Builders of small assembly, dispensing and inspection machines need a compact motorised axis that they can bolt down, couple to their own servo and load the same day. The product is a ball screw linear actuator stage, sold without a motor. A distributor of automation components sells it from its catalogue under its own label and has it made under contract, so every unit must fit the same machines without adjustment by the customer.

It sits on a flat bed, held by four M5 cap screws from above, 30 mm across and 100 mm along, against a shoulder up to 6 mm high. The load bolts to four M5 threads on a 30 x 30 mm pattern, 33 mm above the bed. The motor is 40 mm square, with a 30 mm pilot and four M4 screws on a 40 mm circle; the coupling clamps a 6 mm shaft. Customers add three switches, each on two M3 screws 7 mm apart, which they set along the travel. A 29 x 4.5 mm type label must stay protected.

It works indoors in light dust, and is regreased without dismantling. The maker is a precision machine shop. It can't grind threads, and has no time to machine parts to match each unit.

| Target | Limit |
|---|---|
| Yearly volume | 10,000 |
| Usable travel | at least 50 mm |
| Feed | 6 mm per motor turn |
| Payload, level | 30 kg, its centre up to 100 mm to one side |
| Thrust | 1,000 N, with at most 1.2 N m at the shaft |
| Speed | 400 mm/s |
| Return to a position | within 0.01 mm |
| Length x width x height, without motor and switches | 250 x 70 x 50 mm |
| Mass | 2 kg |
| Cost ex works | €190 |

**Design reasoning**

**Fitting guide and screw under 33 mm**

I start with the loads. Thirty kilograms is 294 N, and 100 mm to one side it adds a roll moment of 29.4 N m. Thrust of 1,000 N at 6 mm lead and 90 % efficiency takes 1,000 x 6 / (2π x 0.9) = 1,060 N mm, so only 0.14 N m of the permitted torque is left for seals and preload. Speed of 400 mm/s means 4,000 rpm.

The obvious layout is two bought guides with a screw between them. Even miniature carriages 27 mm wide take 54 of the 70 mm, and the 16 mm left won't hold the nut of a 10 mm screw. So I turn the guide inside out: a U-shaped steel rail, 60 wide and 29 high, is frame and guideway at once, and the block runs between its walls with the screw through its middle. The 40 mm motor must clear the bed, which puts the screw's axis at 21 mm.

A separate nut doesn't fit either. At 20 mm diameter it would leave 2 mm of block below it and 1 mm above, under the shallow valley in the load face. I cut the nut's groove in the block itself, which also saves a part and its fit.

Four rows of 3.175 mm balls lie at x = ±21, at heights of 17 and 23 mm, touching at 45 degrees. The lower rows carry weight and the upper ones uplift. In the roll case the slanting contacts shorten the lever between the rows from 42 to 36 mm, so one lower row takes 147 + 29,400 / 36 = 964 N. Over the 14 balls clear of the eased ends, at 45 degrees, that is about 97 N each, where a ball of this size in a close groove stands several hundred. On the other side the upper row pushes the wall outward with 817 N and the lower one with 147 N, 15 and 9 mm above the floor. Over the block's 54 mm, an 8.5 mm wall then sees (817 x 15 + 147 x 9) / (54 x 8.5² / 6) = 21 MPa. Balls selected 4 to 12 microns oversize preload the guide, which the 0.01 mm return needs; neither the 97 N nor the 21 MPa includes that yet.

An aluminium channel would be lighter, but it needs hardened strips let into those walls, and the mass limit doesn't demand it. The rail is C45: a drawn channel, milled, induction hardened on the raceways, straightened and ground. The shoulder in the bed meets a ground band 7 mm high on the right side. With the block at mid-travel, all four M5 screws can be reached from above.

The block is 16MnCr5, forged at this volume, then milled, case hardened and ground. Its raceways ease off by 0.015 mm on radius toward the ends, so that balls take up load gradually.

**Keeping 234 balls moving**

The return holes can't lie straight inward from the upper rows, because they would break into the load's M5 holes. I slope the turns 35 degrees downward, which puts the returns at x = ±15.3, z = 13 and 19. Moulded end plates turn the balls round small acetal guides.

That fills the block's ends, so the nut's balls must return elsewhere. Two bent stainless tubes in the underside do it, held by one spring cross. The screw has two starts, a groove every 3 mm, with 24 loaded balls of 2 mm in each. All 48 share the thrust: 1,000 / (48 x 0.707) = 29 N each. A single start with the same circuit would carry 59 N a ball, and life falls with the cube of load. At 4,000 rpm the 10.5 mm ball circle gives a speed factor of 42,000, against the 70,000 usual for tube returns.

The shop can't grind a helix, so the pointed grooves are turned, hardened and lapped. The screw is 16MnCr5, its case on the thread only, with journals ground after straightening. In its 6 mm end, 1.2 N m makes about 30 MPa of shear, allowing for the 3.1 mm pilot of the key socket.

Stainless seal plates carry NBR end seals that wipe the rail. At the screw I choose a plain 10.5 mm hole, 0.25 mm clear all round, instead of a lip, which would catch in the grooves. Side seals lap over the walls. One M3 nipple feeds ways in the near end plate that lead to the nut and all four circuits.

**Holding the thrust without matched boring**

The drive end fixes the screw; the idle end only steadies it in a 685 bearing whose outer ring floats. A matched pair of angular contact bearings, 8 x 19 x 6 mm, takes thrust both ways. Two collars and an M8 x 1 locknut clamp the inner rings, and a cap clamps the outer ones. The cap stands 0.7 mm off its boss, so it still bears on the rings if the pair is narrow. Four M2.5 screws at 0.3 N m give about 4 x 300 / (0.2 x 2.5) = 2,400 N, above the thrust. The worst pull on either housing comes when the screw stalls at the idle end: 1.1 kN on the screw's axis. The upper M3 screws lie nearer to it and take about 410 N each, or 82 MPa in the thread's 5 mm².

I estimate that the nut may lie 0.09 mm off the rail's dowels, while a ball screw tolerates about 0.02. Reaming housings to each unit is ruled out. Both housings therefore have 3.4 mm holes over 3 mm dowels and M3 screws: the nut centres them, and the screws' friction must hold them, at a tightening torque still to be set against the stall's pull.

At €190 and 10,000 a year I die-cast both housings in A380 instead of milling them from bar, and machine only seats, faces and holes. The drive housing is an open frame round the coupling, with side walls 4 mm thick at the parting. Bearing seat and motor pilot are bored in one set-up, so their alignment depends on no joint. The idle housing is 11 mm thick and has a 0.6 mm recess for the label.

The carriage is 72 mm long over the faces that meet the buffers. With 6 mm of buffer at each end and the drive housing's 4.5 mm nose, a 150 mm rail leaves 61.5 mm of travel: 50, and 5.75 at each end for switches to act in. The buffers are moulded urethane and snap into the housings.

The stage has no wiring. A slotted aluminium extrusion screws to either side of the rail, holds three nut plates for the switches, and keeps their leads on the fixed side. Balls, bearings, dowels, screws, nipple, shim and circlip are bought.

**Putting it together**

The end plates go on the block first, then the guide balls and retainers, one side at a time, then the seals. With the screw through the nut and the underside up, each circuit is filled and closed with its tube, and the clamp goes on. The carriage slides into the rail. The drive housing, with bearings, cap and buffer already in, goes over the first collar. The second collar and the locknut follow, while a 3 mm key holds the shaft. I run the block to the drive end and tighten that housing, then do the same at the idle end. For greasing, the block is run away from the idle end. A housing that has been loosened must be centred again.

**Against the brief**

- Volume, 10,000: the processes suit it; output is to be tested.
- Travel: met, 61.5 mm between buffers.
- Feed: met, 6 mm per turn.
- Payload: not shown yet, even for steady motion, until the preload of the largest balls is worked out and added to the loads above; together with full thrust it is to be tested.
- Thrust within 1.2 N m: missed at worst, with 1.06 + 0.15 = 1.21 N m, and to be tested. Starting drag may reach 0.15 N m, and I have 0.14. Before release the seals' lips must press less hard on the rail than drawn, until a stage starts under 1,000 N with no more than 1.2 N m; this may let in more dust. The fixed bearings' static load and life at 1,000 N also have to be calculated from their maker's ratings.
- Speed: to be tested, mainly for the ball returns.
- Return within 0.01 mm: to be tested. A lapped groove won't match a ground one for lead accuracy over the travel.
- Size: met, 220 x 62.5 x 42 mm. The rail is 60 wide; two waiting switch-rail screws stand out 2.5. With the switch rail fitted it is 65 wide.
- Mass: met, under 1.7 kg of the 2 kg allowed: about 0.93 in the rail, 0.31 in the block and under 0.4 in the rest.
- Cost: not costed; parts, hardening and assembly hours must be added up against the €190 before release.
- Bed, load, switch and label interfaces: met as drawn, with holes at 30 x 100 mm, M5 at 30 x 30 mm, M3 7 mm apart and a 30 x 5 mm recess.
- Motor: pilot and screw circle met, 30 and 40 mm; shaft length open. Only 16 mm lie between the motor's face and the screw's end, so the 25 mm shaft common on such servos would hit it. The drive housing must grow, unless the buyer specifies a shorter shaft.
- Dust and regreasing: to be tested. The gap at the screw keeps out less than a lip would.

Two limits remain with the user. A stalled screw should squeeze the idle buffer by about 1.3 mm, and the nipple has 2 mm of room; a crash at full speed with 30 kg will still reach it, so the switches must stop the axis first. The screw also runs back under load, so upright use needs a motor with a brake.

design.py (build123d, millimetres) builds the pieces and their assembly, and ends with product, the parts list, where each made piece names the folder of its shop programs. Its other words: bodies: what moves as one, the first standing still; joins: how the copies of a body hold; joints: a tree, each at 0 in the pose drawn; flexible: thin and springy; stops: copies that meet at the end of a range; couples: gears, screws, belts and cables; order: each copy with the way it comes from, and how far; show: about six seconds of the product at work; stands: false if it is held, hung or bolted down; mounted: what a wall, door or bench holds; beside: lies by the product; carries: the load of its use; yearly: how many are made in a year; spec: the ratings, loads, sizes and flows of such a product; tools: tool points with their payload. Part 1 of 2:

FILE: design.py
"""Ball screw linear actuator stage, 60 x 33 mm, 6 mm lead, 150 mm rail, sold without a motor.

x runs across the rail, y along it from its idle end, and heights count from its underside.
"""

import math

from build123d import *


# Threads and holes
PITCH = {2: 0.4, 2.5: 0.45, 3: 0.5, 4: 0.7, 5: 0.8}  # ISO 261 coarse
CLEAR = {2.5: 2.9, 3: 3.4, 5: 5.5}  # ISO 273 medium
POINT_ANGLE = 118
LEAD_IN = 0.3

# Rail
RAIL_L, RAIL_W, RAIL_H = 150, 60, 29
RAIL_CHAMFER, WALL_CHAMFER, END_CHAMFER = 0.6, 0.4, 0.4
CHANNEL_W, FLOOR_Z, FLOOR_R = 43, 8, 1
RELIEF_X = 23.4  # bottom of the recess between the raceways
DATUM_H, DATUM_STEP = 7, 0.2  # ground band low on the right side
BASE_HOLE_X, BASE_HOLE_PITCH = 15, 100
BASE_CBORE_D, BASE_CBORE_DEPTH = 9.5, 5.4  # for ISO 4762 M5
SENSOR_HOLE_Z, SENSOR_HOLE_PITCH, SENSOR_THREAD_L = 14.5, 100, 4.8
AXIS_Z = 21

# Guide
GUIDE_BALL, RACE_D, CONTACT_ANGLE = 3.175, 3.24, 45  # the balls are drawn touching, and selected 4 to 12 microns larger
ROW_X, ROW_Z = 21, (17, 23)
RETURN_D, TURN_R, TURN_SLANT = 3.6, 3.5, 35  # the return holes lie inward and downward
CROWN, CROWN_L = 0.015, 5  # the block's raceways ease off by more than the preload toward both ends
ENTRY_D, ENTRY_L = 3.9, 1.2  # raceways and return holes open wider than the turns that feed them
ROW_BALLS, TURN_BALLS, TURN_STEP = 16, 4, 55  # in each straight, in each half turn, degrees apart
TURN_FIRST = (180 - (TURN_BALLS - 1) * TURN_STEP) / 2
ROW_MID, ROW_GAP = sum(ROW_Z) / 2, ROW_Z[1] - ROW_Z[0]
TURN_DX, TURN_DZ = TURN_R * math.cos(math.radians(TURN_SLANT)), TURN_R * math.sin(math.radians(TURN_SLANT))

# Ball screw
SCREW_D, LEAD, STARTS, BALL_CIRCLE = 10, 6, 2, 10.5
NUT_BALL = 2  # drawn touching at four points, and selected by size to take up the play
ARCH_R = 1.08
ARCH_SHIFT = (ARCH_R - NUT_BALL / 2) * math.sin(math.radians(CONTACT_ANGLE))
NUT_BORE, NUT_L, NUT_MOUTH = 11, 30, 14
NUT_TURNS, NUT_BALLS = 1.5, 37  # in each circuit
CIRCUIT_PITCH = 2.5 * LEAD  # two circuits, one in each start

# Block, machined all over from a forging
BLOCK_Y = 75
BLOCK_L, BLOCK_W, BLOCK_TOP = 54, 37.4, 33
BLOCK_BOTTOM, BLOCK_CHAMFER, LEDGE_Z = 9, 1, 27
VALLEY_W, VALLEY_Z = 15, 32
CROSS_SLOT_W, CROSS_SLOT_Z, CROSS_SLOT_CHAMFER = 15, 32.2, 0.5
PAD_CHAMFER = 0.7
LOAD_PITCH, LOAD_THREAD_L = 30, 8
FLAG_PITCH, FLAG_THREAD_L, FLAG_SINK = 8, 4, 3.6

# Return tubes and their clamp
TUBE_D, TUBE_WALL, TUBE_BEND_R, TUBE_SPARE = 2.9, 0.3, 5, 6  # annealed; the spare length of each leg holds it in the bender
BED_W, RAMP_FROM, RAMP_TOP, SEAT_D, FUNNEL_D = 3, 3.8, 15, 4, 2.6
SOCKET_D, SOCKET_L = 3, 1  # at the end of each seat, it centres the tube's mouth on the groove; the funnel's cone is its lead-in
TIP_RELIEF_D, TONGUE_W, TONGUE_L, TONGUE_SHIFT = 10.4, 0.8, 1.3, 0.4
CLAMP_T, CLAMP_W, CLAMP_R, CLAMP_PITCH = 0.4, 6, 4, 21
CLAMP_SEAT_Z, CLAMP_PLAY, CLAMP_SCREW_L, CLAMP_THREAD_L = 10.9, 0.3, 4, 4.5
CLAMP_SQUEEZE = 0.25  # the tubes stand so much over the seat of the spring cross, which holds each with about 20 N
TUBE_Z = CLAMP_SEAT_Z - CLAMP_SQUEEZE + TUBE_D / 2
BED_Z = TUBE_Z + TUBE_D / 2
LEG_X, LEG_Y = BALL_CIRCLE / 2, NUT_TURNS * LEAD / 2
LEG_S, TUBE_ANGLE = math.hypot(LEG_X, LEG_Y), math.degrees(math.atan2(LEG_Y, LEG_X))
LEG_SPLAY = math.atan(LEAD / (math.pi * BALL_CIRCLE) * LEG_Y / LEG_S)  # each leg leans the way that the groove leads

# End plates and turn guides
PLATE_T, DRAFT = 7, 0.5
PLATE_BORE, PLATE_FLOOR = 11.5, 2.4
INNER_L = BLOCK_L + 2 * PLATE_T  # between the seal plates
PLATE_SCREW_X, PLATE_SCREW_Z, PLATE_SCREW_L, PLATE_THREAD_L = 15, 24, 12, 5
SCOOP_X, SCOOP_H, SCOOP_ROOT_H = 22, 7.8, 8.6  # reaches into the rail's recess and lifts the balls out
PEG_X, PEG_Z, PEG_D, PEG_L, PEG_GRIP = 14.5, 29, 2.5, 2.5, 0.1  # hexagonal: its corners crush in the block's hole
PORT_X, PORT_Z, PLUG_L = -7, 28, 6
GALLERY_W, GALLERY_DEPTH = 1.4, 1.4  # grease ways, closed by the block's end face
GALLERY_R, GALLERY_END, GALLERY_LOW, FORK_X, NUT_FEED_X = 9, 225, 11, 11, 3  # the ring keeps clear of the nut's mouth
CORING_R = 0.8
CORINGS = [(-8.8, 17.5, 3.2, 14), (8.8, 18.5, 3.2, 16), (0, 12.2, 11.6, 3.4), (6.8, 29.6, 20.8, 2), (-13.7, 29.6, 7, 2)]  # x, z, width, height
SPOOL_R, SPOOL_CHAMFER, STUB_R, STUB_L, STUB_PLAY = 2.4, 0.2, 1.2, 0.3, 0.03
SPOOL_GRIP = 0.08  # each guide is wedged between the flat walls of its turn until the block shuts it in
SPOOL_W = RETURN_D + SPOOL_GRIP
GATE_ROOM = 0.55  # behind each guide's stub, for the stump of its gate

# Ball retainers
KEEPER_X, KEEPER_T, KEEPER_W, KEEPER_R = 22.5, 0.5, 4.4, 0.5
KEEPER_POST_X, KEEPER_POST_D, KEEPER_EYE_D = 18, 2.2, 2.3
KEEPER_SEAT, KEEPER_PLAY = 0.9, 0.05  # each leg floats lengthwise in its seat, whose sides keep the strip midway between the rows
KEEPER_SPAN, KEEPER_LEG = INNER_L - KEEPER_SEAT, KEEPER_X - KEEPER_POST_X

# Seals
SEAL_PLATE_T, SEAL_T, SEAL_BOTTOM, SEAL_R = 0.8, 1.2, 14, 1
SEAL_SQUEEZE = 0.25  # the lips are drawn as moulded, so far into the rail
WIPER_BORE = 10.5  # a gap seal: a lip would catch in the screw's grooves
SEAL_LIP_H, SEAL_LIP_ROOT, SEAL_LIP_TIP = 1, 1.5, 0.4
SEAL_SCREW_WINDOW, SEAL_PORT_WINDOW, SEAL_NOTCH = 6.5, 5.6, 1
BACKING_L = INNER_L - 2  # rubber fills the rest and takes up the error of length
BACKING_T, BACKING_H, BACKING_R, TAB_H, TAB_L, TAB_Z, TAB_PLAY = 0.8, 4.4, 0.4, 2.2, 1.8, 29.3, 0.1
SIDE_BODY_X, SIDE_ROOF_X, SIDE_LIP_X = 21.1, 23, 24.1
SIDE_ROOF_Z, SIDE_WALL, SIDE_LIP_LAND, SIDE_LIP_Z = 31.4, 1, 0.7, RAIL_H - SEAL_SQUEEZE
CARRIAGE_L = INNER_L + 2 * (SEAL_PLATE_T + SEAL_T)

# Both housings, die-cast
CAST_DRAFT, CORE_DRAFT, CAST_STOCK = 1.5, 3, 0.4  # degrees outside and in pockets; stock on machined faces
CAST_R, CAST_EDGE_R = 1.5, 0.8
FLANGE_T, FLANGE_W, FLANGE_CHAMFER, EDGE_BREAK = 11, 59.6, 1.2, 0.4
FLANGE_RELIEF = 0.8  # the flanks draw in low down, and stay behind the rail's datum band
FIX_X, FIX_Z, FIX_GRIP, FIX_SCREW_L, FIX_THREAD_L = 26, (10.5, 25), 6, 12, 6
NOTCH_R, NOTCH_FILLET = 3.5, 0.3
DOWEL_D, DOWEL_L, DOWEL_X, DOWEL_Z = 3, 10, 26.5, 17.5
DOWEL_GRIP, DOWEL_SEAT_D = 0.02, CLEAR[3]  # tight in the rail; each housing floats on them until the nut has centred it
DOWEL_PILOT, REAMER_ROOM = 2.8, 0.6
SPIGOT_D, SPIGOT_L, SPIGOT_GRIP = 13, 2.5, 0.2  # holds a buffer
BEAD_D, BEAD_FROM, BEAD_GROOVE_W = 14, 1.3, 1.5  # the spigot's bead snaps into a groove

# Idle housing
IDLE_BOTTOM = 2
LABEL_W, LABEL_H, LABEL_Z, LABEL_DEPTH, LABEL_R = 30, 5, 9, 0.6, 0.8
IDLE_BEARING = (5, 11, 5, 6.9)  # 685: bore, outside, width, over the inner ring
IDLE_BEARING_Y = -8
IDLE_MOUTH = 1.2  # the bore's outer lead-in is cast so deep
IDLE_FLOOR = 3.5  # pockets on the rail's side keep the walls even
IDLE_POCKET, IDLE_BAY, IDLE_SUMP = (15, 15.5, 10.5, 22), (19, 17.7, 8.6, 5), (0, 8.5, 14.5, 8)  # x, z, width, height

# Drive housing
DRIVE_L, DRIVE_W, DRIVE_BOTTOM, DRIVE_TOP = 59, 44, 0.5, 32.5
MOTOR_FLANGE_T, MOTOR_FLANGE_TOP, MOTOR_CHAMFER, GUSSET_L = 7, 42, 3, 12
PILOT_D, MOTOR_PCD = 30, 40  # 30 H8 pilot, four M4
WINDOW_W, WINDOW_FROM, WINDOW_DRAFT = 36, 7, 2.5  # room for the coupling, open above and below
FACE_STOCK = 0.9  # on the rail's and the motor's face, at the parting
EAR_X, EAR_CUT, EAR_TOP = 22.8, 4, 28  # the backs of the ears are milled for the screw heads
NOSE_D, NOSE_L = 19, 4.5
FIXED_BEARING = (8, 19, 6, 11.5)  # 719/8: bore, outside, width, over the inner ring
COLLAR_D, COLLAR_L, COLLAR_PLAY = 10.8, 5, 0.03  # passes through the drive buffer
CAP_D, CAP_FLATS, CAP_T, CAP_BORE = 29.5, 22, 3, 15
CAP_SPIGOT_L, CAP_PLAY, CAP_GAP = 1.5, 0.06, 0.7  # the cap bears on the outer rings only, however narrow the pair is
CAP_PCD, CAP_ANGLE, CAP_SCREW_L, CAP_CBORE_D = 24.5, 30, 20, 5  # its screws come from the rail's side, and are tightened crosswise to 0.3 N m: more would bend the cap
LOCKNUT_FLATS, LOCKNUT_L, LOCKNUT_PITCH, LOCKNUT_FACE_D = 16, 9, 1, 15.6  # a box spanner reaches it through the pilot
PAIR_FROM = COLLAR_L
PAIR_TO = PAIR_FROM + 2 * FIXED_BEARING[2]
CAP_SEAT = PAIR_TO + CAP_SPIGOT_L - CAP_GAP
CAP_HEAD_Y = PAIR_TO + CAP_SPIGOT_L + CAP_T - CAP_SCREW_L

# Buffers, urethane of 95 Shore A: the stalled screw squeezes the idle one by 1.3, and the nipple has 2 of room
BUFFER_T, BUFFER_BORE = 6, 11
IDLE_BUFFER_W, IDLE_BUFFER_TOP, SCALLOP_R, SCALLOP_LAND = 18, 28.5, 3.5, 8
DRIVE_BUFFER_W, DRIVE_BUFFER_TOP_W, DRIVE_BUFFER_KNEE, DRIVE_BUFFER_R = 30, 16, 17, 2

# Screw shaft, along y
SHAFT_FROM, THREAD_FROM, THREAD_TO = -10.3, 0.5, 139.5
IDLE_SHOULDER_D, NECK_D, SHOULDER_L = 6.5, 7.5, 2
CLIP_T, CLIP_GROOVE_D, CLIP_GROOVE_W = 0.6, 4.8, 0.7  # DIN 471 5 x 0.6
SHIM_D, SHIM_T = 7, 0.3  # keeps the circlip's lugs off the outer ring
CLIP_Y = IDLE_BEARING_Y - SHIM_T
UNDERCUT_D, UNDERCUT_L = 6.6, 2
COUPLING_D, COUPLING_FROM, SHAFT_TO = 6, 182, 193  # 6 h7 for a clamp coupling
KEY_FLATS, KEY_DEPTH, KEY_PILOT, KEY_PILOT_DEPTH, KEY_MOUTH = 3, 4, 3.1, 6.5, 4  # a 3 mm key holds the shaft against the locknut's 3 N m
CENTRE_D = 2
CENTRE_SLOPE = 1 / 2 / math.tan(math.radians(30))  # depth of a 60 degree centre for each mm across
LOCKNUT_Y = RAIL_L + PAIR_TO + COLLAR_L

# Sensor rail, which comes loose with the unit
SENSOR_L, SENSOR_W, SENSOR_H, SENSOR_WALL, SENSOR_OPENING, SENSOR_R = 146, 8.5, 5, 1, 5, 0.4
SENSOR_AT = (-76.7, 63.5, 0)
SLIDERS, SLIDER_L, SLIDER_STEP, SLIDER_Y = 3, 18, 18.5, 50  # nut plates for the home switch and both limit switches, in a row in the slot
SLIDER_PLAY, SLIDER_TONGUE, SLIDER_HOLE_PITCH = 0.3, 0.8, 7  # two M3 each; drawn up tight, the tongue stays under the lips
SLIDER_H = SENSOR_H - 2 * SENSOR_WALL - SLIDER_PLAY + SLIDER_TONGUE
SENSOR_SCREW_L = 4  # its two fixing screws wait in the holes of the rail's left wall

# Ratings
PAYLOAD_KG, INPUT_TORQUE, THRUST = 30, 1.2, 1000  # kg lying level, N m at the coupling, N at the block
TRAVEL = (BUFFER_T + CARRIAGE_L / 2 - BLOCK_Y, RAIL_L - NOSE_L - BUFFER_T - CARRIAGE_L / 2 - BLOCK_Y)

SIDES = (-1, 1)
UP = (Align.CENTER, Align.CENTER, Align.MIN)
DOWN = (Align.CENTER, Align.CENTER, Align.MAX)
STANDING = (Align.CENTER, Align.MIN)
ROWS = [(side * ROW_X, z) for side in SIDES for z in ROW_Z]
RETURNS = [(side * (ROW_X - 2 * TURN_DX), z - 2 * TURN_DZ) for side in SIDES for z in ROW_Z]
TURNS = [Location((side * (ROW_X - TURN_DX), z - TURN_DZ, 0), side * TURN_SLANT) for side in SIDES for z in ROW_Z]
BASE_HOLES = [(side * BASE_HOLE_X, (RAIL_L + end * BASE_HOLE_PITCH) / 2) for end in SIDES for side in SIDES]
SENSOR_HOLE_Y = [(RAIL_L + end * SENSOR_HOLE_PITCH) / 2 for end in SIDES]
FIX_HOLES = [(side * FIX_X, z) for side in SIDES for z in FIX_Z]
DOWELS = [(side * DOWEL_X, DOWEL_Z) for side in SIDES]
PLATE_HOLES = [(side * PLATE_SCREW_X, PLATE_SCREW_Z) for side in SIDES]
PEGS = [(side * PEG_X, PEG_Z) for side in SIDES]
TABS = [(side * (BLOCK_W + BACKING_T) / 2, TAB_Z) for side in SIDES]
CIRCUITS = [side * CIRCUIT_PITCH / 2 for side in SIDES]
CLAMP_HOLES = [(side * CLAMP_PITCH / 2, 0) for side in SIDES]
SLIDER_HOLES = [(0, end * SLIDER_HOLE_PITCH / 2) for end in SIDES]
FORK_Z = sum(z for _, z in RETURNS) / len(RETURNS)


def polar(radius, degrees):
    return radius * math.cos(math.radians(degrees)), radius * math.sin(math.radians(degrees))


def raceways(way):
    """Centres of the four grooves, each set back along its ball's line of contact; way: -1 in the rail, 1 in the block."""
    out, rise = polar(way * (RACE_D - GUIDE_BALL) / 2, CONTACT_ANGLE)
    return [(side * (ROW_X + out), z + upward * rise) for side in SIDES for z, upward in zip(ROW_Z, SIDES)]


RAIL_RACES, BLOCK_RACES = raceways(-1), raceways(1)
CAP_HOLES = [polar(CAP_PCD / 2, a) for a in (CAP_ANGLE, 180 - CAP_ANGLE, 180 + CAP_ANGLE, -CAP_ANGLE)]
MOTOR_HOLES = [polar(MOTOR_PCD / 2, 45 + 90 * k) for k in range(4)]


def across(y):
    """The plane square to the rail at y, drawn in x and height; it faces the idle end."""
    return Plane.XZ.offset(-y)


def behind(y):
    """The same plane facing the drive end; its first coordinate is -x."""
    return Plane((0, y, 0), x_dir=(-1, 0, 0), z_dir=(0, 1, 0))


def on_axis(y):
    """On the screw's axis at y, with z toward the drive end."""
    return Location((0, y, AXIS_Z), (-90, 0, 0))


def both_sides(half):
    """An outline from the corners of its right half."""
    return [*half, *((-x, z) for x, z in reversed(half))]


def point_length(d):
    return d / 2 / math.tan(math.radians(POINT_ANGLE / 2))


def pilot_depth(d, thread):
    return thread + 2 * PITCH[d]


def turned(*profile):
    """A solid of revolution about z from (diameter, z) corners."""
    with BuildPart() as solid:
        with BuildSketch(Plane.XZ):
            Polygon(*((d / 2, z) for d, z in profile), align=None)
        revolve(axis=Axis.Z)
    return solid.part


def drilled(d, depth, mouth=0):
    """What a drill takes out below z = 0, with a 90 degree countersink of diameter mouth."""
    top = [(mouth, 0), (d, (d - mouth) / 2)] if mouth else [(d, 0)]
    return turned((0, 0), *top, (d, -depth), (0, -depth - point_length(d)))


def piloted(d, length, mouth, pilot, depth):
    return turned((0, 0), (mouth, 0), (d, (d - mouth) / 2), (d, -length), (pilot, -length), (pilot, -depth), (0, -depth - point_length(pilot)))


def tapped(d, thread, mouth=0):
    """A blind metric thread below z = 0, with its countersink and the end of its pilot hole."""
    return piloted(d, thread, mouth or d + 2 * LEAD_IN, d - PITCH[d], pilot_depth(d, thread))


def reamed(d, length):
    """A blind dowel hole below z = 0, likewise."""
    return piloted(d, length, DOWEL_D + 2 * LEAD_IN, DOWEL_PILOT, length + REAMER_ROOM)


def groove_turn():
    """One turn of the ball groove about z, right-handed, from +x at z = 0."""
    with BuildPart() as turn:
        with BuildLine() as path:
            Helix(LEAD, LEAD, BALL_CIRCLE / 2)
        with BuildSketch(Plane(path.line @ 0, x_dir=(1, 0, 0), z_dir=path.line % 0)):
            Circle(ARCH_R)
            for flank in GridLocations(2 * ARCH_SHIFT, 2 * ARCH_SHIFT, 2, 2).local_locations:
                with Locations(flank):
                    Circle(ARCH_R, mode=Mode.INTERSECT)
        sweep(is_frenet=True)
    return turn.part


# The fixed link


def rail_outline():
    x, c = RAIL_W / 2, RAIL_CHAMFER
    return both_sides([(x - c, 0), (x, c), (x, RAIL_H - c), (x - c, RAIL_H)])


def make_rail():
    x, c = RAIL_W / 2, RAIL_CHAMFER
    with BuildPart() as bar:
        with BuildSketch(across(0)):
            Polygon(*rail_outline(), align=None)
        extrude(amount=-RAIL_L)
        chamfer(bar.faces().filter_by(Plane.XZ).edges(), END_CHAMFER)
    with BuildPart() as rail:
        with BuildSketch(across(0)) as section:
            Polygon(*rail_outline(), align=None)
            with Locations((0, FLOOR_Z)):
                Rectangle(CHANNEL_W, RAIL_H, align=STANDING, mode=Mode.SUBTRACT)
            fillet(section.vertices().filter_by_position(Axis.Y, FLOOR_Z - 1, FLOOR_Z + 1), FLOOR_R)
            chamfer([corner for corner in section.vertices().group_by(Axis.Y)[-1] if abs(corner.X) < x - 2 * c], WALL_CHAMFER)
            with Locations((0, ROW_MID)):
                Rectangle(2 * RELIEF_X, ROW_GAP, mode=Mode.SUBTRACT)
            with Locations(*RAIL_RACES):
                Circle(RACE_D / 2, mode=Mode.SUBTRACT)
            with Locations((x, 0)):
                Rectangle(2 * DATUM_STEP, DATUM_H, align=STANDING, mode=Mode.SUBTRACT)
        extrude(amount=-RAIL_L)
        add(bar.part, mode=Mode.INTERSECT)
        with Locations(Plane.XY.offset(FLOOR_Z)), Locations(*BASE_HOLES):
            CounterBoreHole(CLEAR[5] / 2, BASE_CBORE_D / 2, BASE_CBORE_DEPTH, FLOOR_Z)
        with Locations(across(0), behind(RAIL_L)):
            with Locations(*FIX_HOLES):
                add(tapped(3, FIX_THREAD_L), mode=Mode.SUBTRACT)
            with Locations(*DOWELS):
                add(reamed(DOWEL_D - DOWEL_GRIP, DOWEL_L / 2), mode=Mode.SUBTRACT)
        with Locations(*(Location((side * x, y, SENSOR_HOLE_Z), (0, side * 90, 0)) for side in SIDES for y in SENSOR_HOLE_Y)):
            add(tapped(2.5, SENSOR_THREAD_L), mode=Mode.SUBTRACT)
    return rail.part


def idle_outline():
    x, low, c = FLANGE_W / 2, FLANGE_W / 2 - FLANGE_RELIEF, FLANGE_CHAMFER
    return both_sides([(low - c, IDLE_BOTTOM), (low, IDLE_BOTTOM + c), (x, FIX_Z[0]), (x, RAIL_H - c), (x - c, RAIL_H)])


def drafted(outline, height, draft, radius=0):
    """An outline drawn up from z = 0 with draft, its far edges rounded."""
    with BuildPart() as solid:
        extrude(outline, amount=height, dir=(0, 0, 1), taper=draft)
        if radius:
            fillet(solid.faces().sort_by(Axis.Z)[-1].edges(), radius)
    return solid.part


def screw_notches():
    """Room for the heads of the idle housing's screws: the upper ones lie open to the top too."""
    with BuildSketch() as notches:
        for side in SIDES:
            with Locations((side * (FIX_X + NOTCH_R), FIX_Z[0])):
                SlotCenterToCenter(2 * NOTCH_R, 2 * NOTCH_R)
            with Locations((side * (FIX_X + NOTCH_R), FIX_Z[1] + NOTCH_R)):
                RectangleRounded(4 * NOTCH_R, 4 * NOTCH_R, NOTCH_R)
    return notches.sketch


def idle_pockets():
    """One each side of the bearing, with a bay toward the dowel, and one under it."""
    with BuildSketch() as pockets:
        for x, z, w, h in (IDLE_POCKET, IDLE_BAY, IDLE_SUMP):
            with Locations(*{(side * x, z) for side in SIDES}):
                Rectangle(w, h)
        fillet(pockets.vertices(), CAST_R)
    return pockets.sketch


def idle_core_pin():
    """Cores the spigot's seat and the bearing's bore, from the rail's side."""
    seat, bore, lean = SPIGOT_D - 2 * CAST_STOCK, IDLE_BEARING[1] - 2 * CAST_STOCK, 2 * math.tan(math.radians(CORE_DRAFT))
    step, end = BEAD_FROM + BEAD_GROOVE_W, FLANGE_T + CAST_STOCK - IDLE_MOUTH
    return turned((0, 0), (seat, 0), (seat - lean * step, step), (bore, step), (bore - lean * (end - step), end), (0, end))


def idle_casting():
    """As it leaves the die, which opens along the screw and parts at the face that meets the rail."""
    mouth, length = IDLE_BEARING[1] + 2 * LEAD_IN, FLANGE_T + CAST_STOCK
    with BuildPart() as casting:
        with Locations(across(CAST_STOCK)):
            add(drafted(Face(Wire.make_polygon(idle_outline())), length, CAST_DRAFT))
        chamfer(casting.faces().sort_by(Axis.Y)[0].edges(), EDGE_BREAK)
        with Locations(behind(-FLANGE_T)):
            for notch in screw_notches().faces():
                add(drafted(notch, FLANGE_T - FIX_GRIP, CAST_DRAFT, NOTCH_FILLET), mode=Mode.SUBTRACT)
            with Locations((0, LABEL_Z)):
                add(drafted(label_outline(), LABEL_DEPTH, 3 * CORE_DRAFT), mode=Mode.SUBTRACT)
            with Locations((0, AXIS_Z)):
                Cone(mouth / 2, mouth / 2 - IDLE_MOUTH, IDLE_MOUTH, align=UP, mode=Mode.SUBTRACT)
        with Locations(across(CAST_STOCK)):
            for pocket in idle_pockets().faces():
                add(drafted(pocket, length - IDLE_FLOOR, CORE_DRAFT, CAST_EDGE_R), mode=Mode.SUBTRACT)
            with Locations((0, AXIS_Z)):
                add(idle_core_pin(), mode=Mode.SUBTRACT)
    return casting.part


def label_outline():
    with BuildSketch() as label:
        RectangleRounded(LABEL_W, LABEL_H, LABEL_R)
    return label.sketch


def dowel_seat(length):
    return drilled(DOWEL_SEAT_D, length, DOWEL_SEAT_D + 2 * LEAD_IN)


def make_idle_housing():
    with BuildPart() as housing:
        add(idle_casting())
        split(bisect_by=across(0), keep=Keep.TOP)
        chamfer(housing.faces().sort_by(Axis.Y)[-1].outer_wire().edges(), EDGE_BREAK)
        with Locations(behind(0)):
            with Locations((0, AXIS_Z)):
                Hole(IDLE_BEARING[1] / 2)
                CounterSinkHole(SPIGOT_D / 2, SPIGOT_D / 2 + LEAD_IN, BEAD_FROM + BEAD_GROOVE_W, 90)
            with Locations((0, AXIS_Z, -BEAD_FROM)):
                Cylinder(BEAD_D / 2, BEAD_GROOVE_W, align=DOWN, mode=Mode.SUBTRACT)
            with Locations(*FIX_HOLES):
                Hole(CLEAR[3] / 2)
            with Locations(*DOWELS):
                add(dowel_seat(DOWEL_L / 2 + LEAD_IN), mode=Mode.SUBTRACT)
    return housing.part


def drive_buffer_outline():
    """The slopes clear the end seal's screws."""
    x = DRIVE_BUFFER_W / 2
    with BuildSketch() as outline:
        Polygon(*both_sides([(x, BLOCK_BOTTOM), (x, DRIVE_BUFFER_KNEE), (DRIVE_BUFFER_TOP_W / 2, AXIS_Z + BEAD_D / 2 + 1)]), align=None)
        fillet(outline.vertices(), DRIVE_BUFFER_R)
    return outline.sketch


def drive_slide():
    """Cores the motor's pilot, the bearings' seat and the shaft's hole, from the motor's side; z runs along the screw."""
    pilot, seat, hole = (d / 2 - CAST_STOCK for d in (PILOT_D, FIXED_BEARING[1], SPIGOT_D))
    back, step, shoulder, tip = DRIVE_L + FACE_STOCK, CAP_SEAT + CAST_STOCK, PAIR_FROM + CAST_STOCK, -NOSE_L - 2 * CAST_R
    lean, neck = math.tan(math.radians(WINDOW_DRAFT)), 2 * MOTOR_FLANGE_T
    with BuildPart() as slide:
        with BuildSketch(Plane.XZ) as section:
            Polygon((0, back), (pilot, back), (pilot - lean * neck, back - neck), (CAP_D / 2 - CAST_EDGE_R, step), (seat, step),
                    (seat - lean * (step - shoulder), shoulder), (hole, shoulder), (hole - lean * (shoulder - tip), tip), (0, tip), align=None)
            fillet(section.vertices().filter_by_position(Axis.Y, shoulder - 1, shoulder + 1), CAST_EDGE_R)
        revolve(axis=Axis.Z)
    return slide.part


def drive_casting():
    """As it leaves the die, which opens upward and parts at the screw's axis: an open frame round the bearings' boss."""
    x, ear, wall, c = DRIVE_W / 2, FLANGE_W / 2, DRIVE_L - MOTOR_FLANGE_T, MOTOR_CHAMFER
    halves = [(Location((0, 0, AXIS_Z)), MOTOR_FLANGE_TOP - AXIS_Z), (Location((0, 0, AXIS_Z), (0, 180, 0)), AXIS_Z - DRIVE_BOTTOM)]
    with BuildSketch() as plan:
        Polygon(*both_sides([(ear, -FACE_STOCK), (ear, WINDOW_FROM), (x, WINDOW_FROM), (x, DRIVE_L + FACE_STOCK)]), align=None)
        fillet(plan.vertices(), CAST_R)
    with BuildPart() as casting:
        for place, height in halves:
            grown = height * math.tan(math.radians(WINDOW_DRAFT))
            with BuildSketch(mode=Mode.PRIVATE) as window, Locations((0, (WINDOW_FROM + wall) / 2)):
                RectangleRounded(WINDOW_W + 2 * grown, wall - WINDOW_FROM + 2 * grown, CAST_R + grown)
            with Locations(place):
                add(drafted(plan.sketch, height, CAST_DRAFT, CAST_EDGE_R))
            with Locations(place * Location((0, 0, height), (0, 180, 0))):
                add(drafted(window.sketch, height, WINDOW_DRAFT), mode=Mode.SUBTRACT)
        with BuildSketch(Plane.XY.offset(AXIS_Z)):  # the buffer's nose in front of the flange, the bearings' boss behind it, each flared at its root
            nose, boss, end, flare = NOSE_D / 2 + CAST_STOCK, CAP_D / 2, CAP_SEAT + CAST_STOCK, CAST_R + CAST_STOCK
            Polygon((0, -NOSE_L - FACE_STOCK - CAST_STOCK), (nose, -NOSE_L - CAST_STOCK), (nose, -flare), (nose + flare, 0), (boss + flare, FIX_GRIP),
                    (boss, FIX_GRIP + flare), (boss, end - CAST_EDGE_R), (boss - CAST_EDGE_R, end), (0, end), align=None)
        revolve(axis=Axis((0, 0, AXIS_Z), (0, 1, 0)))
        with BuildSketch(Plane.YZ):  # under the block's top as far as the motor flange's gussets
            Polygon((-FLANGE_T, DRIVE_TOP), (wall - GUSSET_L, DRIVE_TOP), (wall + 2 * CAST_R, MOTOR_FLANGE_TOP + CAST_R), (-FLANGE_T, MOTOR_FLANGE_TOP + CAST_R), align=None)
        extrude(amount=ear, both=True, mode=Mode.SUBTRACT)
        with BuildSketch(across(-FLANGE_T)):  # shoulders of the ears, and corners of the motor flange
            Polygon((ear, EAR_TOP), (ear, MOTOR_FLANGE_TOP), (x - c, MOTOR_FLANGE_TOP), (x, MOTOR_FLANGE_TOP - c), (x + CAST_R, DRIVE_TOP), align=None)
            mirror(about=Plane.YZ)
        extrude(amount=-DRIVE_L - 2 * FLANGE_T, mode=Mode.SUBTRACT)
        with Locations(on_axis(0)):
            add(drive_slide(), mode=Mode.SUBTRACT)
    return casting.part


def make_drive_housing():
    with BuildPart() as housing:
        add(drive_casting())
        split(bisect_by=across(DRIVE_L), keep=Keep.TOP)
        with BuildSketch(across(0)), Locations((0, AXIS_Z)):  # the face that meets the rail
            Rectangle(2 * RAIL_W, RAIL_W)
            Circle(NOSE_D / 2, mode=Mode.SUBTRACT)
        extrude(amount=2 * NOSE_L, mode=Mode.SUBTRACT)
        split(bisect_by=across(-NOSE_L), keep=Keep.BOTTOM)
        with BuildSketch(), Locations((EAR_X, FIX_GRIP)):
            Rectangle(FLANGE_T, EAR_CUT, align=Align.MIN)
            mirror(about=Plane.YZ)
        extrude(amount=MOTOR_FLANGE_TOP, mode=Mode.SUBTRACT)
        with Locations(behind(DRIVE_L)), Locations((0, AXIS_Z)):
            CounterSinkHole(PILOT_D / 2, PILOT_D / 2 + LEAD_IN, DRIVE_L - CAP_SEAT, 90)
            with Locations(*MOTOR_HOLES):  # M4
                CounterSinkHole(4 / 2, 4 / 2 + LEAD_IN, MOTOR_FLANGE_T + 2 * PITCH[4], 90)
        with Locations(behind(CAP_SEAT)), Locations((0, AXIS_Z)):
            CounterSinkHole(FIXED_BEARING[1] / 2, FIXED_BEARING[1] / 2 + LEAD_IN, CAP_SEAT - PAIR_FROM, 90)
        with Locations(across(-NOSE_L)), Locations((0, AXIS_Z)):
            CounterSinkHole(SPIGOT_D / 2, SPIGOT_D / 2 + LEAD_IN, NOSE_L + PAIR_TO, 90)
            with Locations((0, 0, -BEAD_FROM)):
                Cylinder(BEAD_D / 2, BEAD_GROOVE_W, align=DOWN, mode=Mode.SUBTRACT)
        with Locations(across(0)):
            with Locations((0, AXIS_Z)), Locations(*CAP_HOLES):
                CounterBoreHole(CLEAR[2.5] / 2, CAP_CBORE_D / 2, CAP_HEAD_Y, CAP_SEAT + 1)
            with Locations(*FIX_HOLES):
                Hole(CLEAR[3] / 2, FIX_GRIP + 1)
            with Locations(*DOWELS):
                add(dowel_seat(FIX_GRIP + 1), mode=Mode.SUBTRACT)
    return housing.part


def make_bearing_cap():
    spigot, top = FIXED_BEARING[1] - CAP_PLAY, CAP_SPIGOT_L + CAP_T
    c = LEAD_IN
    with BuildPart() as cap:
        add(turned((CAP_BORE, 0), (spigot - 2 * c, 0), (spigot, c), (spigot, CAP_SPIGOT_L), (CAP_D, CAP_SPIGOT_L), (CAP_D, top), (CAP_BORE, top)))
        Box(CAP_D + 1, CAP_FLATS, top, align=UP, mode=Mode.INTERSECT)
        with Locations(*CAP_HOLES):  # M2.5
            Hole(2.5 / 2)
    return cap.part


def buffer_spigot():
    d = SPIGOT_D + SPIGOT_GRIP
    return turned((0, 0), (d, 0), (d, -BEAD_FROM), (BEAD_D, -BEAD_FROM), (BEAD_D, -BEAD_FROM - LEAD_IN), (SPIGOT_D - LEAD_IN, -SPIGOT_L), (0, -SPIGOT_L))


def make_idle_buffer():
    with BuildPart() as buffer:
        with BuildSketch():
            with Locations((0, AXIS_Z - IDLE_BUFFER_TOP)):  # its foot, just over the rail's floor, keeps it upright
                Rectangle(IDLE_BUFFER_W, IDLE_BUFFER_TOP - BLOCK_BOTTOM, align=STANDING)
            with Locations((0, -SCALLOP_LAND / 2 - 2 * SCALLOP_R)), GridLocations(SCALLOP_LAND + 4 * SCALLOP_R, 0, 2, 1):  # room for the nipple
                RectangleRounded(4 * SCALLOP_R, 4 * SCALLOP_R, SCALLOP_R, mode=Mode.SUBTRACT)
        extrude(amount=BUFFER_T)
        add(buffer_spigot())
        Hole(BUFFER_BORE / 2)
    return buffer.part


def make_drive_buffer():
    with BuildPart() as buffer:
        extrude(Pos(0, -AXIS_Z) * drive_buffer_outline(), amount=BUFFER_T)
        add(buffer_spigot())
        Hole(BUFFER_BORE / 2)
    return buffer.part


def sensor_section():
    with BuildSketch() as section:
        RectangleRounded(SENSOR_W, SENSOR_H, SENSOR_R, align=STANDING)
        with Locations((0, SENSOR_WALL)):  # slot for the sensors' M3 nut plates
            RectangleRounded(SENSOR_W - 2 * SENSOR_WALL, SENSOR_H - 2 * SENSOR_WALL, SENSOR_R, align=STANDING, mode=Mode.SUBTRACT)
        with Locations((0, SENSOR_H)):
            Rectangle(SENSOR_OPENING, SENSOR_H, mode=Mode.SUBTRACT)
    return section.sketch


def make_sensor_rail():
    with BuildPart() as rail:
        extrude(across(0) * sensor_section(), amount=SENSOR_L / 2, both=True)
        with GridLocations(0, SENSOR_HOLE_PITCH, 1, 2):
            Hole(CLEAR[2.5] / 2)
    return rail.part


def slider_section():
    """A T that fills the sensor rail's slot."""
    with BuildSketch() as section:
        RectangleRounded(SENSOR_W - 2 * SENSOR_WALL - SLIDER_PLAY, SLIDER_H - SLIDER_TONGUE, SENSOR_R, align=STANDING)
        RectangleRounded(SENSOR_OPENING - SLIDER_PLAY, SLIDER_H, SENSOR_R, align=STANDING)
    return section.sketch


def make_nut_plate():
    with BuildPart() as plate:
        extrude(across(0) * slider_section(), amount=SLIDER_L / 2, both=True)
        with Locations(*SLIDER_HOLES):  # M3
            Hole(3 / 2)
    return plate.part


# The screw


def shaft_profile():
    """(diameter, z) from the idle end to the coupling's end."""
    c, idle, journal, clip = LEAD_IN, IDLE_BEARING[0], FIXED_BEARING[0], CLIP_Y - CLIP_GROOVE_W
    shoulder, undercut = IDLE_BEARING_Y + IDLE_BEARING[2], LOCKNUT_Y - UNDERCUT_L
    nose, tail, start = (SCREW_D - IDLE_SHOULDER_D) / 2, (SCREW_D - NECK_D) / 2, (journal - COUPLING_D) / 2
    return [
        (idle - 2 * c, SHAFT_FROM), (idle, SHAFT_FROM + c),
        (idle, clip), (CLIP_GROOVE_D, clip), (CLIP_GROOVE_D, CLIP_Y), (idle, CLIP_Y),
        (idle, shoulder), (IDLE_SHOULDER_D, shoulder),
        (IDLE_SHOULDER_D, THREAD_FROM), (SCREW_D, THREAD_FROM + nose),
        (SCREW_D, THREAD_TO - tail), (NECK_D, THREAD_TO),
        (NECK_D, RAIL_L - SHOULDER_L), (SCREW_D, RAIL_L - SHOULDER_L), (SCREW_D, RAIL_L),
        (journal, RAIL_L), (journal, undercut), (UNDERCUT_D, undercut), (UNDERCUT_D, LOCKNUT_Y), (journal, LOCKNUT_Y),
        (journal, COUPLING_FROM - start),
        (COUPLING_D, COUPLING_FROM), (COUPLING_D, SHAFT_TO - c), (COUPLING_D - 2 * c, SHAFT_TO),
    ]


def make_screw_shaft():
    turn, floor = groove_turn(), SHAFT_TO - KEY_PILOT_DEPTH
    with BuildPart() as shaft:
        add(turned((0, SHAFT_FROM + CENTRE_D * CENTRE_SLOPE), (CENTRE_D, SHAFT_FROM), *shaft_profile(),
                   (KEY_MOUTH, SHAFT_TO), (KEY_PILOT, SHAFT_TO - (KEY_MOUTH - KEY_PILOT) * CENTRE_SLOPE), (KEY_PILOT, floor), (0, floor - point_length(KEY_PILOT))))
        with BuildSketch(Plane.XY.offset(SHAFT_TO)):
            RegularPolygon(KEY_FLATS / 2, 6, major_radius=False)
        extrude(amount=-KEY_DEPTH, mode=Mode.SUBTRACT)
        for start in range(STARTS):
            first = (start / STARTS - 1) * LEAD
            with Locations(*((0, 0, first + k * LEAD) for k in range(math.ceil((THREAD_TO - first) / LEAD)))):
                add(turn, mode=Mode.SUBTRACT)
    return shaft.part


def make_collar():
    bore, c = FIXED_BEARING[0] + COLLAR_PLAY, LEAD_IN
    with BuildPart() as collar:
        Cylinder(COLLAR_D / 2, COLLAR_L, align=UP)
        Hole(bore / 2)
        chamfer(collar.edges().filter_by(GeomType.CIRCLE), c)
    return collar.part


def make_locknut():
    bore, c, length, corner = FIXED_BEARING[0], LEAD_IN, LOCKNUT_L, 2
    with BuildPart() as nut:
        with BuildSketch():
            RegularPolygon(LOCKNUT_FLATS / 2, 6, major_radius=False)
        extrude(amount=length)
        add(turned((bore, c), (bore + 2 * c, 0), (LOCKNUT_FACE_D, 0), (LOCKNUT_FACE_D + 2 * corner, corner), (LOCKNUT_FACE_D + 2 * corner, length - corner),
                   (LOCKNUT_FACE_D, length), (bore + 2 * c, length), (bore, length - c)), mode=Mode.INTERSECT)
        with Locations(Location((0, 0, LOCKNUT_L / 2), (90, 0, 0))):  # M3 for the set screw
            Cylinder(3 / 2, LOCKNUT_FLATS, align=UP, mode=Mode.SUBTRACT)
    return nut.part


# The moving block


def block_outline(top, scoop=()):
    c = BLOCK_CHAMFER
    return both_sides([(ROW_X - c, BLOCK_BOTTOM), (ROW_X, BLOCK_BOTTOM + c), *scoop, (ROW_X, LEDGE_Z), (BLOCK_W / 2, LEDGE_Z), (BLOCK_W / 2, top)])


def raceway_profile():
    """(diameter, y) of a raceway in the block: crowned toward both ends, and flared where the balls come in."""
    half = BLOCK_L / 2
    end = [(RACE_D, half - CROWN_L), (RACE_D + 2 * CROWN, half - ENTRY_L), (ENTRY_D, half)]
    return [*((d, -y) for d, y in reversed(end)), *end]


def tube_bed():
    """A return tube's room, along x: a slot that ramps up over each bend to the seat of a leg, where a socket holds its mouth and a cone leads the balls into the groove."""
    ramp, funnel = Vector(LEG_S - RAMP_FROM, 0, RAMP_TOP - BED_Z), FUNNEL_D + SOCKET_L / CENTRE_SLOPE
    with BuildPart() as bed:
        with BuildSketch(Plane.XY.offset(BED_Z)), Locations((RAMP_FROM, 0)):
            Circle(BED_W / 2)
        extrude(amount=ramp.length, dir=ramp.normalized())
        with BuildSketch(Plane.XZ):
            Polygon((RAMP_FROM, BED_Z), (LEG_S, BED_Z), (LEG_S, RAMP_TOP), align=None)
        extrude(amount=BED_W / 2, both=True)
        with Locations((LEG_S, 0, AXIS_Z - SOCKET_L)):
            Cylinder(SEAT_D / 2, AXIS_Z - SOCKET_L, align=DOWN)
            Cylinder(SOCKET_D / 2, SOCKET_L, align=UP)
            Cone(funnel / 2, 0, funnel * CENTRE_SLOPE, align=UP)
        mirror(about=Plane.YZ)
        Box(2 * LEG_S, BED_W, BED_Z, align=UP)
    return bed.part


def clamp_outline(play=0):
    """A cross: two arms take the screws, and two press on the tubes."""
    with BuildSketch() as cross:
        SlotCenterToCenter(CLAMP_PITCH, CLAMP_W + 2 * play)
        SlotCenterToCenter(CIRCUIT_PITCH, CLAMP_W + 2 * play, rotation=90)
        fillet(cross.vertices().sort_by_distance((0, 0, 0))[:4], CLAMP_R - play)
    return cross.sketch


def make_block():
    half, rise, underside = BLOCK_L / 2, BLOCK_TOP - VALLEY_Z, (180, 0, 0)
    slot, c = CROSS_SLOT_W / 2, CROSS_SLOT_CHAMFER
    with BuildPart() as block:
        with BuildSketch(across(0)):
            Polygon(*block_outline(BLOCK_TOP), align=None)
            Polygon(*both_sides([(VALLEY_W / 2, VALLEY_Z), (VALLEY_W / 2 + rise, BLOCK_TOP)]), align=None, mode=Mode.SUBTRACT)
        extrude(amount=half, both=True)
        with Locations(across(0)), Locations(*BLOCK_RACES):
            add(turned((0, -half), *raceway_profile(), (0, half)), mode=Mode.SUBTRACT)
        with BuildSketch(Plane.YZ):  # the pads' ends and the slot between them
            Polygon((half, BLOCK_TOP - PAD_CHAMFER), (half, BLOCK_TOP), (half - PAD_CHAMFER, BLOCK_TOP), align=None)
            mirror(about=Plane.YZ)
            Polygon(*both_sides([(slot, CROSS_SLOT_Z), (slot, BLOCK_TOP - c), (slot + c, BLOCK_TOP)]), align=None)
        extrude(amount=ROW_X, both=True, mode=Mode.SUBTRACT)
        with Locations((0, 0, BLOCK_TOP)), GridLocations(LOAD_PITCH, LOAD_PITCH, 2, 2):
            add(tapped(5, LOAD_THREAD_L), mode=Mode.SUBTRACT)
        with Locations((0, 0, CROSS_SLOT_Z)), GridLocations(LOAD_PITCH, FLAG_PITCH, 2, 2):
            add(tapped(2, FLAG_THREAD_L, FLAG_SINK), mode=Mode.SUBTRACT)
        with Locations(across(-half), behind(half)):
            with Locations((0, AXIS_Z)):
                CounterBoreHole(NUT_BORE / 2, NUT_MOUTH / 2, (BLOCK_L - NUT_L) / 2, BLOCK_L)
            with Locations(*RETURNS):
                CounterSinkHole(RETURN_D / 2, ENTRY_D / 2, half, 90)
            with Locations(*PLATE_HOLES):
                add(tapped(3, PLATE_THREAD_L), mode=Mode.SUBTRACT)
            with Locations(*PEGS):
                add(drilled(PEG_D, PEG_L + 0.5, PEG_D + 2 * LEAD_IN), mode=Mode.SUBTRACT)
        for middle in CIRCUITS:  # each start of the nut's groove, and its return
            first, last = (math.floor((end * (NUT_L + NUT_BALL) / 2 - middle - LEG_Y) / LEAD) for end in SIDES)
            with Locations(*(on_axis(middle + LEG_Y + k * LEAD) for k in range(first, last + 1))):
                add(groove_turn(), mode=Mode.SUBTRACT)
            with Locations(Location((0, middle, 0), TUBE_ANGLE)):
                add(tube_bed(), mode=Mode.SUBTRACT)
        extrude(clamp_outline(CLAMP_PLAY), amount=CLAMP_SEAT_Z, mode=Mode.SUBTRACT)
        with Locations(*(Location((x, y, CLAMP_SEAT_Z), underside) for x, y in CLAMP_HOLES)):
            add(tapped(2.5, CLAMP_THREAD_L), mode=Mode.SUBTRACT)
    return block.part


def tube_line(spare=0):
    """A return tube's centre line, from the drive end's leg to the idle end's."""
    tip, knee = ((*polar(LEG_S + (AXIS_Z - z) * math.tan(LEG_SPLAY), TUBE_ANGLE), z) for z in (AXIS_Z + spare, TUBE_Z))
    with BuildLine() as line:
        FilletPolyline(tip, knee, *((-x, -y, z) for x, y, z in (knee, tip)), radius=TUBE_BEND_R)
    return line.wire()


def make_return_tube():
    line, tongue = tube_line(TUBE_SPARE), LEG_Y + TONGUE_SHIFT
    with BuildPart() as tube:
        with BuildSketch(Plane(line @ 0, z_dir=line % 0)):
            Circle(TUBE_D / 2)
            Circle(TUBE_D / 2 - TUBE_WALL, mode=Mode.SUBTRACT)
        sweep(path=line)
        split(bisect_by=Plane.XY.offset(AXIS_Z), keep=Keep.BOTTOM)
        with Locations(across(0)), Locations((0, AXIS_Z)):  # room for the screw, but for a tongue that dips into its groove
            Cylinder(TIP_RELIEF_D / 2, 2 * tongue - TONGUE_W, mode=Mode.SUBTRACT)
            with Locations(*((0, 0, side * (tongue + (TONGUE_W + TUBE_D) / 2)) for side in SIDES)):
                Cylinder(TIP_RELIEF_D / 2, TUBE_D, mode=Mode.SUBTRACT)
            with Locations((0, TONGUE_L)):
                Cylinder(TIP_RELIEF_D / 2, NUT_L, mode=Mode.SUBTRACT)
    return tube.part


def make_tube_clamp():
    with BuildPart() as clamp:
        extrude(clamp_outline(), amount=CLAMP_T)
        with Locations(*CLAMP_HOLES):
            Hole(CLEAR[2.5] / 2)
    return clamp.part


def turn_pocket():
    """The half turn in an end plate, with the room for its guide; it turns about y."""
    with BuildPart() as pocket:
        with BuildSketch():
            Rectangle(TURN_R, RETURN_D, align=(Align.MIN, Align.CENTER))
            with Locations((TURN_R, 0)):
                Circle(RETURN_D / 2)
            Rectangle(STUB_R + STUB_PLAY, SPOOL_W / 2 + STUB_L + GATE_ROOM, align=(Align.MIN, Align.MAX))
        revolve(axis=-Axis.Y, revolution_arc=180)
    return pocket.part


def grease_ways():
    """From the port both ways round the nut's mouth. The left way doubles back, so that the grease has equally far to each circuit and to the nut."""
    on_ring = lambda degrees: Vector(0, AXIS_Z) + polar(GALLERY_R, degrees)
    start, corner = math.degrees(math.atan2(FORK_Z - AXIS_Z, FORK_X)), (on_ring(GALLERY_END).X, GALLERY_LOW)
    runs = [
        [on_ring(start), (FORK_X, FORK_Z)],
        [on_ring(GALLERY_END), corner],
        [(-FORK_X, FORK_Z), (-FORK_X, GALLERY_LOW), (NUT_FEED_X, GALLERY_LOW), (NUT_FEED_X, AXIS_Z - NUT_FEED_X)],
        *([(math.copysign(FORK_X, x), FORK_Z), (x, z)] for x, z in RETURNS),
    ]
    with BuildSketch() as ways:
        SlotArc(Edge.make_circle(GALLERY_R, Plane((0, AXIS_Z, 0)), start, GALLERY_END), GALLERY_W)
        for run in runs:
            for a, b in zip(run, run[1:]):
                SlotCenterPoint((Vector(a) + b) / 2, b, GALLERY_W)
    return ways.sketch


def plate_peg():
    with BuildPart() as peg:
        with BuildSketch():
            RegularPolygon((PEG_D + PEG_GRIP) / 2, 6)
        extrude(amount=-PEG_L)
        chamfer(peg.edges().group_by(Axis.Z)[0], LEAD_IN)
    return peg.part


def make_end_plate():
    """Drawn in x and height on the block's end face, z outward, like the seals after it."""
    scoop = [(ROW_X, ROW_MID - SCOOP_ROOT_H / 2), (SCOOP_X, ROW_MID - SCOOP_H / 2), (SCOOP_X, ROW_MID + SCOOP_H / 2), (ROW_X, ROW_MID + SCOOP_ROOT_H / 2)]
    outside = Plane.XY.offset(PLATE_T)
    with BuildPart() as plate:
        with BuildSketch():
            Polygon(*block_outline(VALLEY_Z, scoop), align=None)
        extrude(amount=PLATE_T, taper=DRAFT)
        with BuildSketch(Plane.XY.offset(PLATE_FLOOR)):
            for x, z, w, h in CORINGS:
                with Locations((x, z)):
                    RectangleRounded(w, h, CORING_R)
        extrude(amount=PLATE_T - PLATE_FLOOR, taper=-2 * DRAFT, mode=Mode.SUBTRACT)
        with BuildSketch(outside):  # seats and posts for the ball retainers' eyes
            with Locations(*((side * KEEPER_X, ROW_MID) for side in SIDES)):
                SlotCenterToCenter(2 * KEEPER_LEG, KEEPER_W + 2 * KEEPER_PLAY)
            with Locations(*((side * KEEPER_POST_X, ROW_MID) for side in SIDES)):
                Circle(KEEPER_POST_D / 2, mode=Mode.SUBTRACT)
        extrude(amount=-KEEPER_SEAT, mode=Mode.SUBTRACT)
        with Locations(*TURNS):
            add(turn_pocket(), mode=Mode.SUBTRACT)
        extrude(grease_ways(), amount=GALLERY_DEPTH, mode=Mode.SUBTRACT)
        for at, d in [((0, AXIS_Z), PLATE_BORE), *((at, CLEAR[3]) for at in PLATE_HOLES)]:
            with Locations(at):
                Cone(d / 2, d / 2 + PLATE_T * math.tan(math.radians(DRAFT)), PLATE_T, align=UP, mode=Mode.SUBTRACT)
        with Locations(outside), Locations((PORT_X, PORT_Z)):  # M3 for the nipple or the plug
            Hole(3 / 2)
        with Locations(*PEGS):
            add(plate_peg())
    return plate.part


def make_turn_guide():
    with BuildPart() as guide:
        with BuildSketch() as section:
            Rectangle(SPOOL_R, SPOOL_W, align=(Align.MIN, Align.CENTER))
            chamfer(section.vertices().group_by(Axis.X)[-1], SPOOL_CHAMFER)
            Rectangle(STUB_R, SPOOL_W / 2 + STUB_L, align=(Align.MIN, Align.MAX))
            with Locations((TURN_R, 0)):
                Circle(RETURN_D / 2, mode=Mode.SUBTRACT)
        revolve(axis=-Axis.Y, revolution_arc=180)
    return guide.part

def make_ball_retainer():
    y, tip, t = KEEPER_SPAN / 2, -KEEPER_LEG - KEEPER_W, KEEPER_T
    with BuildPart() as retainer:
        with BuildSketch():
            with BuildLine():
                FilletPolyline((tip, -y), (t / 2, -y), (t / 2, y), (tip, y), radius=KEEPER_R + t / 2)
            trace(line_width=t)
        extrude(amount=KEEPER_W, both=True)
        with BuildSketch(across(0)):
            SlotCenterToCenter(2 * KEEPER_LEG, KEEPER_W)
            with Locations((-KEEPER_LEG, 0)):
                Circle(KEEPER_EYE_D / 2, mode=Mode.SUBTRACT)
        extrude(amount=INNER_L, both=True, mode=Mode.INTERSECT)
    return retainer.part


def make_seal_plate():
    with BuildPart() as plate:
        with BuildSketch():
            with Locations((0, SEAL_BOTTOM)):
                RectangleRounded(2 * ROW_X, VALLEY_Z - SEAL_BOTTOM, SEAL_R, align=STANDING)
            with Locations((0, AXIS_Z)):
                Circle(NUT_BORE / 2, mode=Mode.SUBTRACT)
            with Locations(*PLATE_HOLES, (PORT_X, PORT_Z)):
                Circle(CLEAR[3] / 2, mode=Mode.SUBTRACT)
            with Locations(*TABS):
                Rectangle(BACKING_T + 2 * TAB_PLAY, TAB_H + 2 * TAB_PLAY, mode=Mode.SUBTRACT)
        extrude(amount=SEAL_PLATE_T)
    return plate.part


def make_end_seal():
    x, face = CHANNEL_W / 2 + SEAL_SQUEEZE, SEAL_PLATE_T + SEAL_T
    with BuildPart() as seal:
        with BuildSketch(Plane.XY.offset(SEAL_PLATE_T)):
            with Locations((0, SEAL_BOTTOM)):
                RectangleRounded(2 * x, VALLEY_Z - SEAL_BOTTOM, SEAL_R, align=STANDING)
            with Locations(*((side * ROW_X, ROW_MID) for side in SIDES)):  # wipes the raceways and the recess between them
                SlotCenterToCenter(ROW_GAP, GUIDE_BALL + 2 * SEAL_SQUEEZE, rotation=90)
                Rectangle(2 * (RELIEF_X + SEAL_SQUEEZE - ROW_X), ROW_GAP)
            with Locations((0, AXIS_Z)):
                Circle(WIPER_BORE / 2, mode=Mode.SUBTRACT)
            with Locations(*PLATE_HOLES):
                Circle(SEAL_SCREW_WINDOW / 2, mode=Mode.SUBTRACT)
            with Locations((PORT_X, PORT_Z)):
                Circle(SEAL_PORT_WINDOW / 2, mode=Mode.SUBTRACT)
            with Locations((0, VALLEY_Z)):
                Rectangle(SEAL_NOTCH, SEAL_NOTCH, mode=Mode.SUBTRACT)
            with Locations(*TABS):
                Rectangle(BACKING_T + 2 * TAB_PLAY, TAB_H + 2 * TAB_PLAY, mode=Mode.SUBTRACT)
        extrude(amount=SEAL_T)
        with BuildSketch(across(SEAL_BOTTOM + SEAL_R)):  # lips along the walls that taper to their tips
            Polygon((x, face), (x - SEAL_LIP_ROOT, face), (x - SEAL_LIP_TIP, face + SEAL_LIP_H), (x, face + SEAL_LIP_H), align=None)
            mirror(about=Plane.YZ)
        extrude(amount=VALLEY_Z - SEAL_BOTTOM - 2 * SEAL_R, dir=(0, 1, 0))
    return seal.part


def backing_outline():
    """A strip with a tab at each end, in y and height."""
    body, tab, low, high = BACKING_L / 2, INNER_L / 2 + TAB_L, TAB_Z - TAB_H / 2, TAB_Z + TAB_H / 2
    return both_sides([(body, LEDGE_Z), (body, low), (tab, low), (tab, high), (body, high), (body, LEDGE_Z + BACKING_H)])


def make_seal_backing():
    with BuildPart() as backing:
        with BuildSketch(Plane.YZ.offset(BLOCK_W / 2)) as blank:
            Polygon(*backing_outline(), align=None)
            fillet(blank.vertices(), BACKING_R)
        extrude(amount=BACKING_T)
    return backing.part


def make_side_seal():
    x, under, backing = BLOCK_W / 2, SIDE_ROOF_Z - SIDE_WALL, make_seal_backing()
    with BuildPart() as seal:
        with BuildSketch(across(0)), Locations((x, LEDGE_Z)):
            Rectangle(SIDE_BODY_X - x, VALLEY_Z - LEDGE_Z, align=Align.MIN)
        extrude(amount=INNER_L / 2, both=True)
        add(backing, mode=Mode.SUBTRACT)
        with BuildSketch(across(0)):  # the lip runs on the rail's wall
            Polygon((SIDE_BODY_X, under), (SIDE_ROOF_X - SIDE_WALL / 2, under), (SIDE_LIP_X - SIDE_LIP_LAND, SIDE_LIP_Z), (SIDE_LIP_X, SIDE_LIP_Z),
                    (SIDE_LIP_X, RAIL_H + SIDE_LIP_LAND), (SIDE_ROOF_X, SIDE_ROOF_Z), (SIDE_BODY_X, SIDE_ROOF_Z), align=None)
        extrude(amount=INNER_L / 2 + SEAL_PLATE_T, both=True)
    return seal.part


def guide_balls():
    """Centres of the balls: loaded and returning, about the block's middle, and turning, on either end face with z outward."""
    pitch = (BLOCK_L + 2 * TURN_R * math.radians(TURN_FIRST)) / (ROW_BALLS + 1)
    ys = [(k - (ROW_BALLS - 1) / 2) * pitch for k in range(ROW_BALLS)]
    turning = [(turn * Rot(0, -TURN_FIRST - k * TURN_STEP, 0) * Pos(TURN_R, 0)).position for turn in TURNS for k in range(TURN_BALLS)]
    return [(x, y, z) for x, z in ROWS for y in ys], [(x, y, z) for x, z in RETURNS for y in ys], turning


def nut_balls():
    """One circuit: the balls in the groove, by their centres about its middle, and those in its return tube, by how far along it they lie."""
    line, turn = tube_line(), math.hypot(math.pi * BALL_CIRCLE, LEAD)
    pitch = (NUT_TURNS * turn + line.length) / NUT_BALLS
    loaded = 2 * math.floor(NUT_TURNS * turn / pitch / 2 + 0.5)
    turns = [(k - (loaded - 1) / 2) * pitch / turn for k in range(loaded)]
    groove = [(-LEG_X * math.sin(math.tau * t), t * LEAD, AXIS_Z - LEG_X * math.cos(math.tau * t)) for t in turns]
    rest = NUT_BALLS - loaded
    return groove, [line.length / 2 + (k - (rest - 1) / 2) * pitch for k in range(rest)]


# Bought parts


def make_ball(d):
    with BuildPart() as ball:
        Sphere(d / 2)
    return ball.part


def shank(d, length):
    c = 0.12 * d
    return [(0, -length), (d - 2 * c, -length), (d, c - length), (d, 0)]


def socket_screw(profile, key, depth):
    with BuildPart() as screw:
        add(turned(*profile))
        with BuildSketch(Plane.XY.offset(profile[-1][1])):
            RegularPolygon(key / 2, 6, major_radius=False)
        extrude(amount=-depth, mode=Mode.SUBTRACT)
    return screw.part


def make_cap_screw(d, length, head, key):
    return socket_screw([*shank(d, length), (head, 0), (head, 0.9 * d), (head - 0.2 * d, d), (0, d)], key, 0.55 * d)


def make_button_screw(d, length, head, height, key):
    with BuildPart() as screw:
        with BuildSketch(Plane.XZ):
            with BuildLine():
                Polyline((0.2 * head, height), (0, height), *((size / 2, z) for size, z in shank(d, length)), (head / 2, 0), (head / 2, 0.15 * height))
                RadiusArc((head / 2, 0.15 * height), (0.2 * head, height), -0.6 * head)
            make_face()
        revolve(axis=Axis.Z)
        with BuildSketch(Plane.XY.offset(height)):
            RegularPolygon(key / 2, 6, major_radius=False)
        extrude(amount=-0.6 * height, mode=Mode.SUBTRACT)
    return screw.part


WASHERS_T = 1.3  # a 6 x 0.5 plain washer and a 0.8 spring washer, captive under the head


def make_housing_screw():
    washers = [(6, 0), (6, 0.5), (5.6, 0.5), (5.6, WASHERS_T - 0.1), (5.1, WASHERS_T), (5.5, WASHERS_T + 0.2)]
    return socket_screw([*shank(3, FIX_SCREW_L - WASHERS_T), *washers, (5.5, WASHERS_T + 2.7), (5, WASHERS_T + 3), (0, WASHERS_T + 3)], 2.5, 1.65)


def make_grease_plug():
    return socket_screw([*shank(3, PLUG_L), (0, 0)], 1.5, 1.56)


NIPPLE_THREAD_L = 7


def make_grease_nipple():
    hexagon, height, head = 2, 5.2, 3.5
    with BuildPart() as nipple:
        add(turned(*shank(3, NIPPLE_THREAD_L), (2.5, 0), (2.5, height - head / 2), (0, height - head / 2)))
        with BuildSketch():
            RegularPolygon(4.5 / 2, 6, major_radius=False)
        extrude(amount=hexagon)
        with Locations((0, 0, height - 1.5)):
            Sphere(head / 2)
        split(bisect_by=Plane.XY.offset(height), keep=Keep.BOTTOM)
        Hole(0.6)
    return nipple.part


def make_dowel():
    return turned((0, 0), (DOWEL_D - 2 * LEAD_IN, 0), (DOWEL_D, LEAD_IN), (DOWEL_D, DOWEL_L - LEAD_IN), (DOWEL_D - 2 * LEAD_IN, DOWEL_L), (0, DOWEL_L))


def make_inner_ring(bore, outside, width, ring):
    return turned((bore, 0), (ring, 0), (ring, width), (bore, width))


def make_outer_ring(bore, outside, width, ring):
    """With the balls and the shields, which lie a little under its faces."""
    rim, gap, sunk = outside - (outside - bore) / 4, ring + 0.2, 0.3
    return turned((gap, sunk), (rim, sunk), (rim, 0), (outside, 0), (outside, width), (rim, width), (rim, width - sunk), (gap, width - sunk))
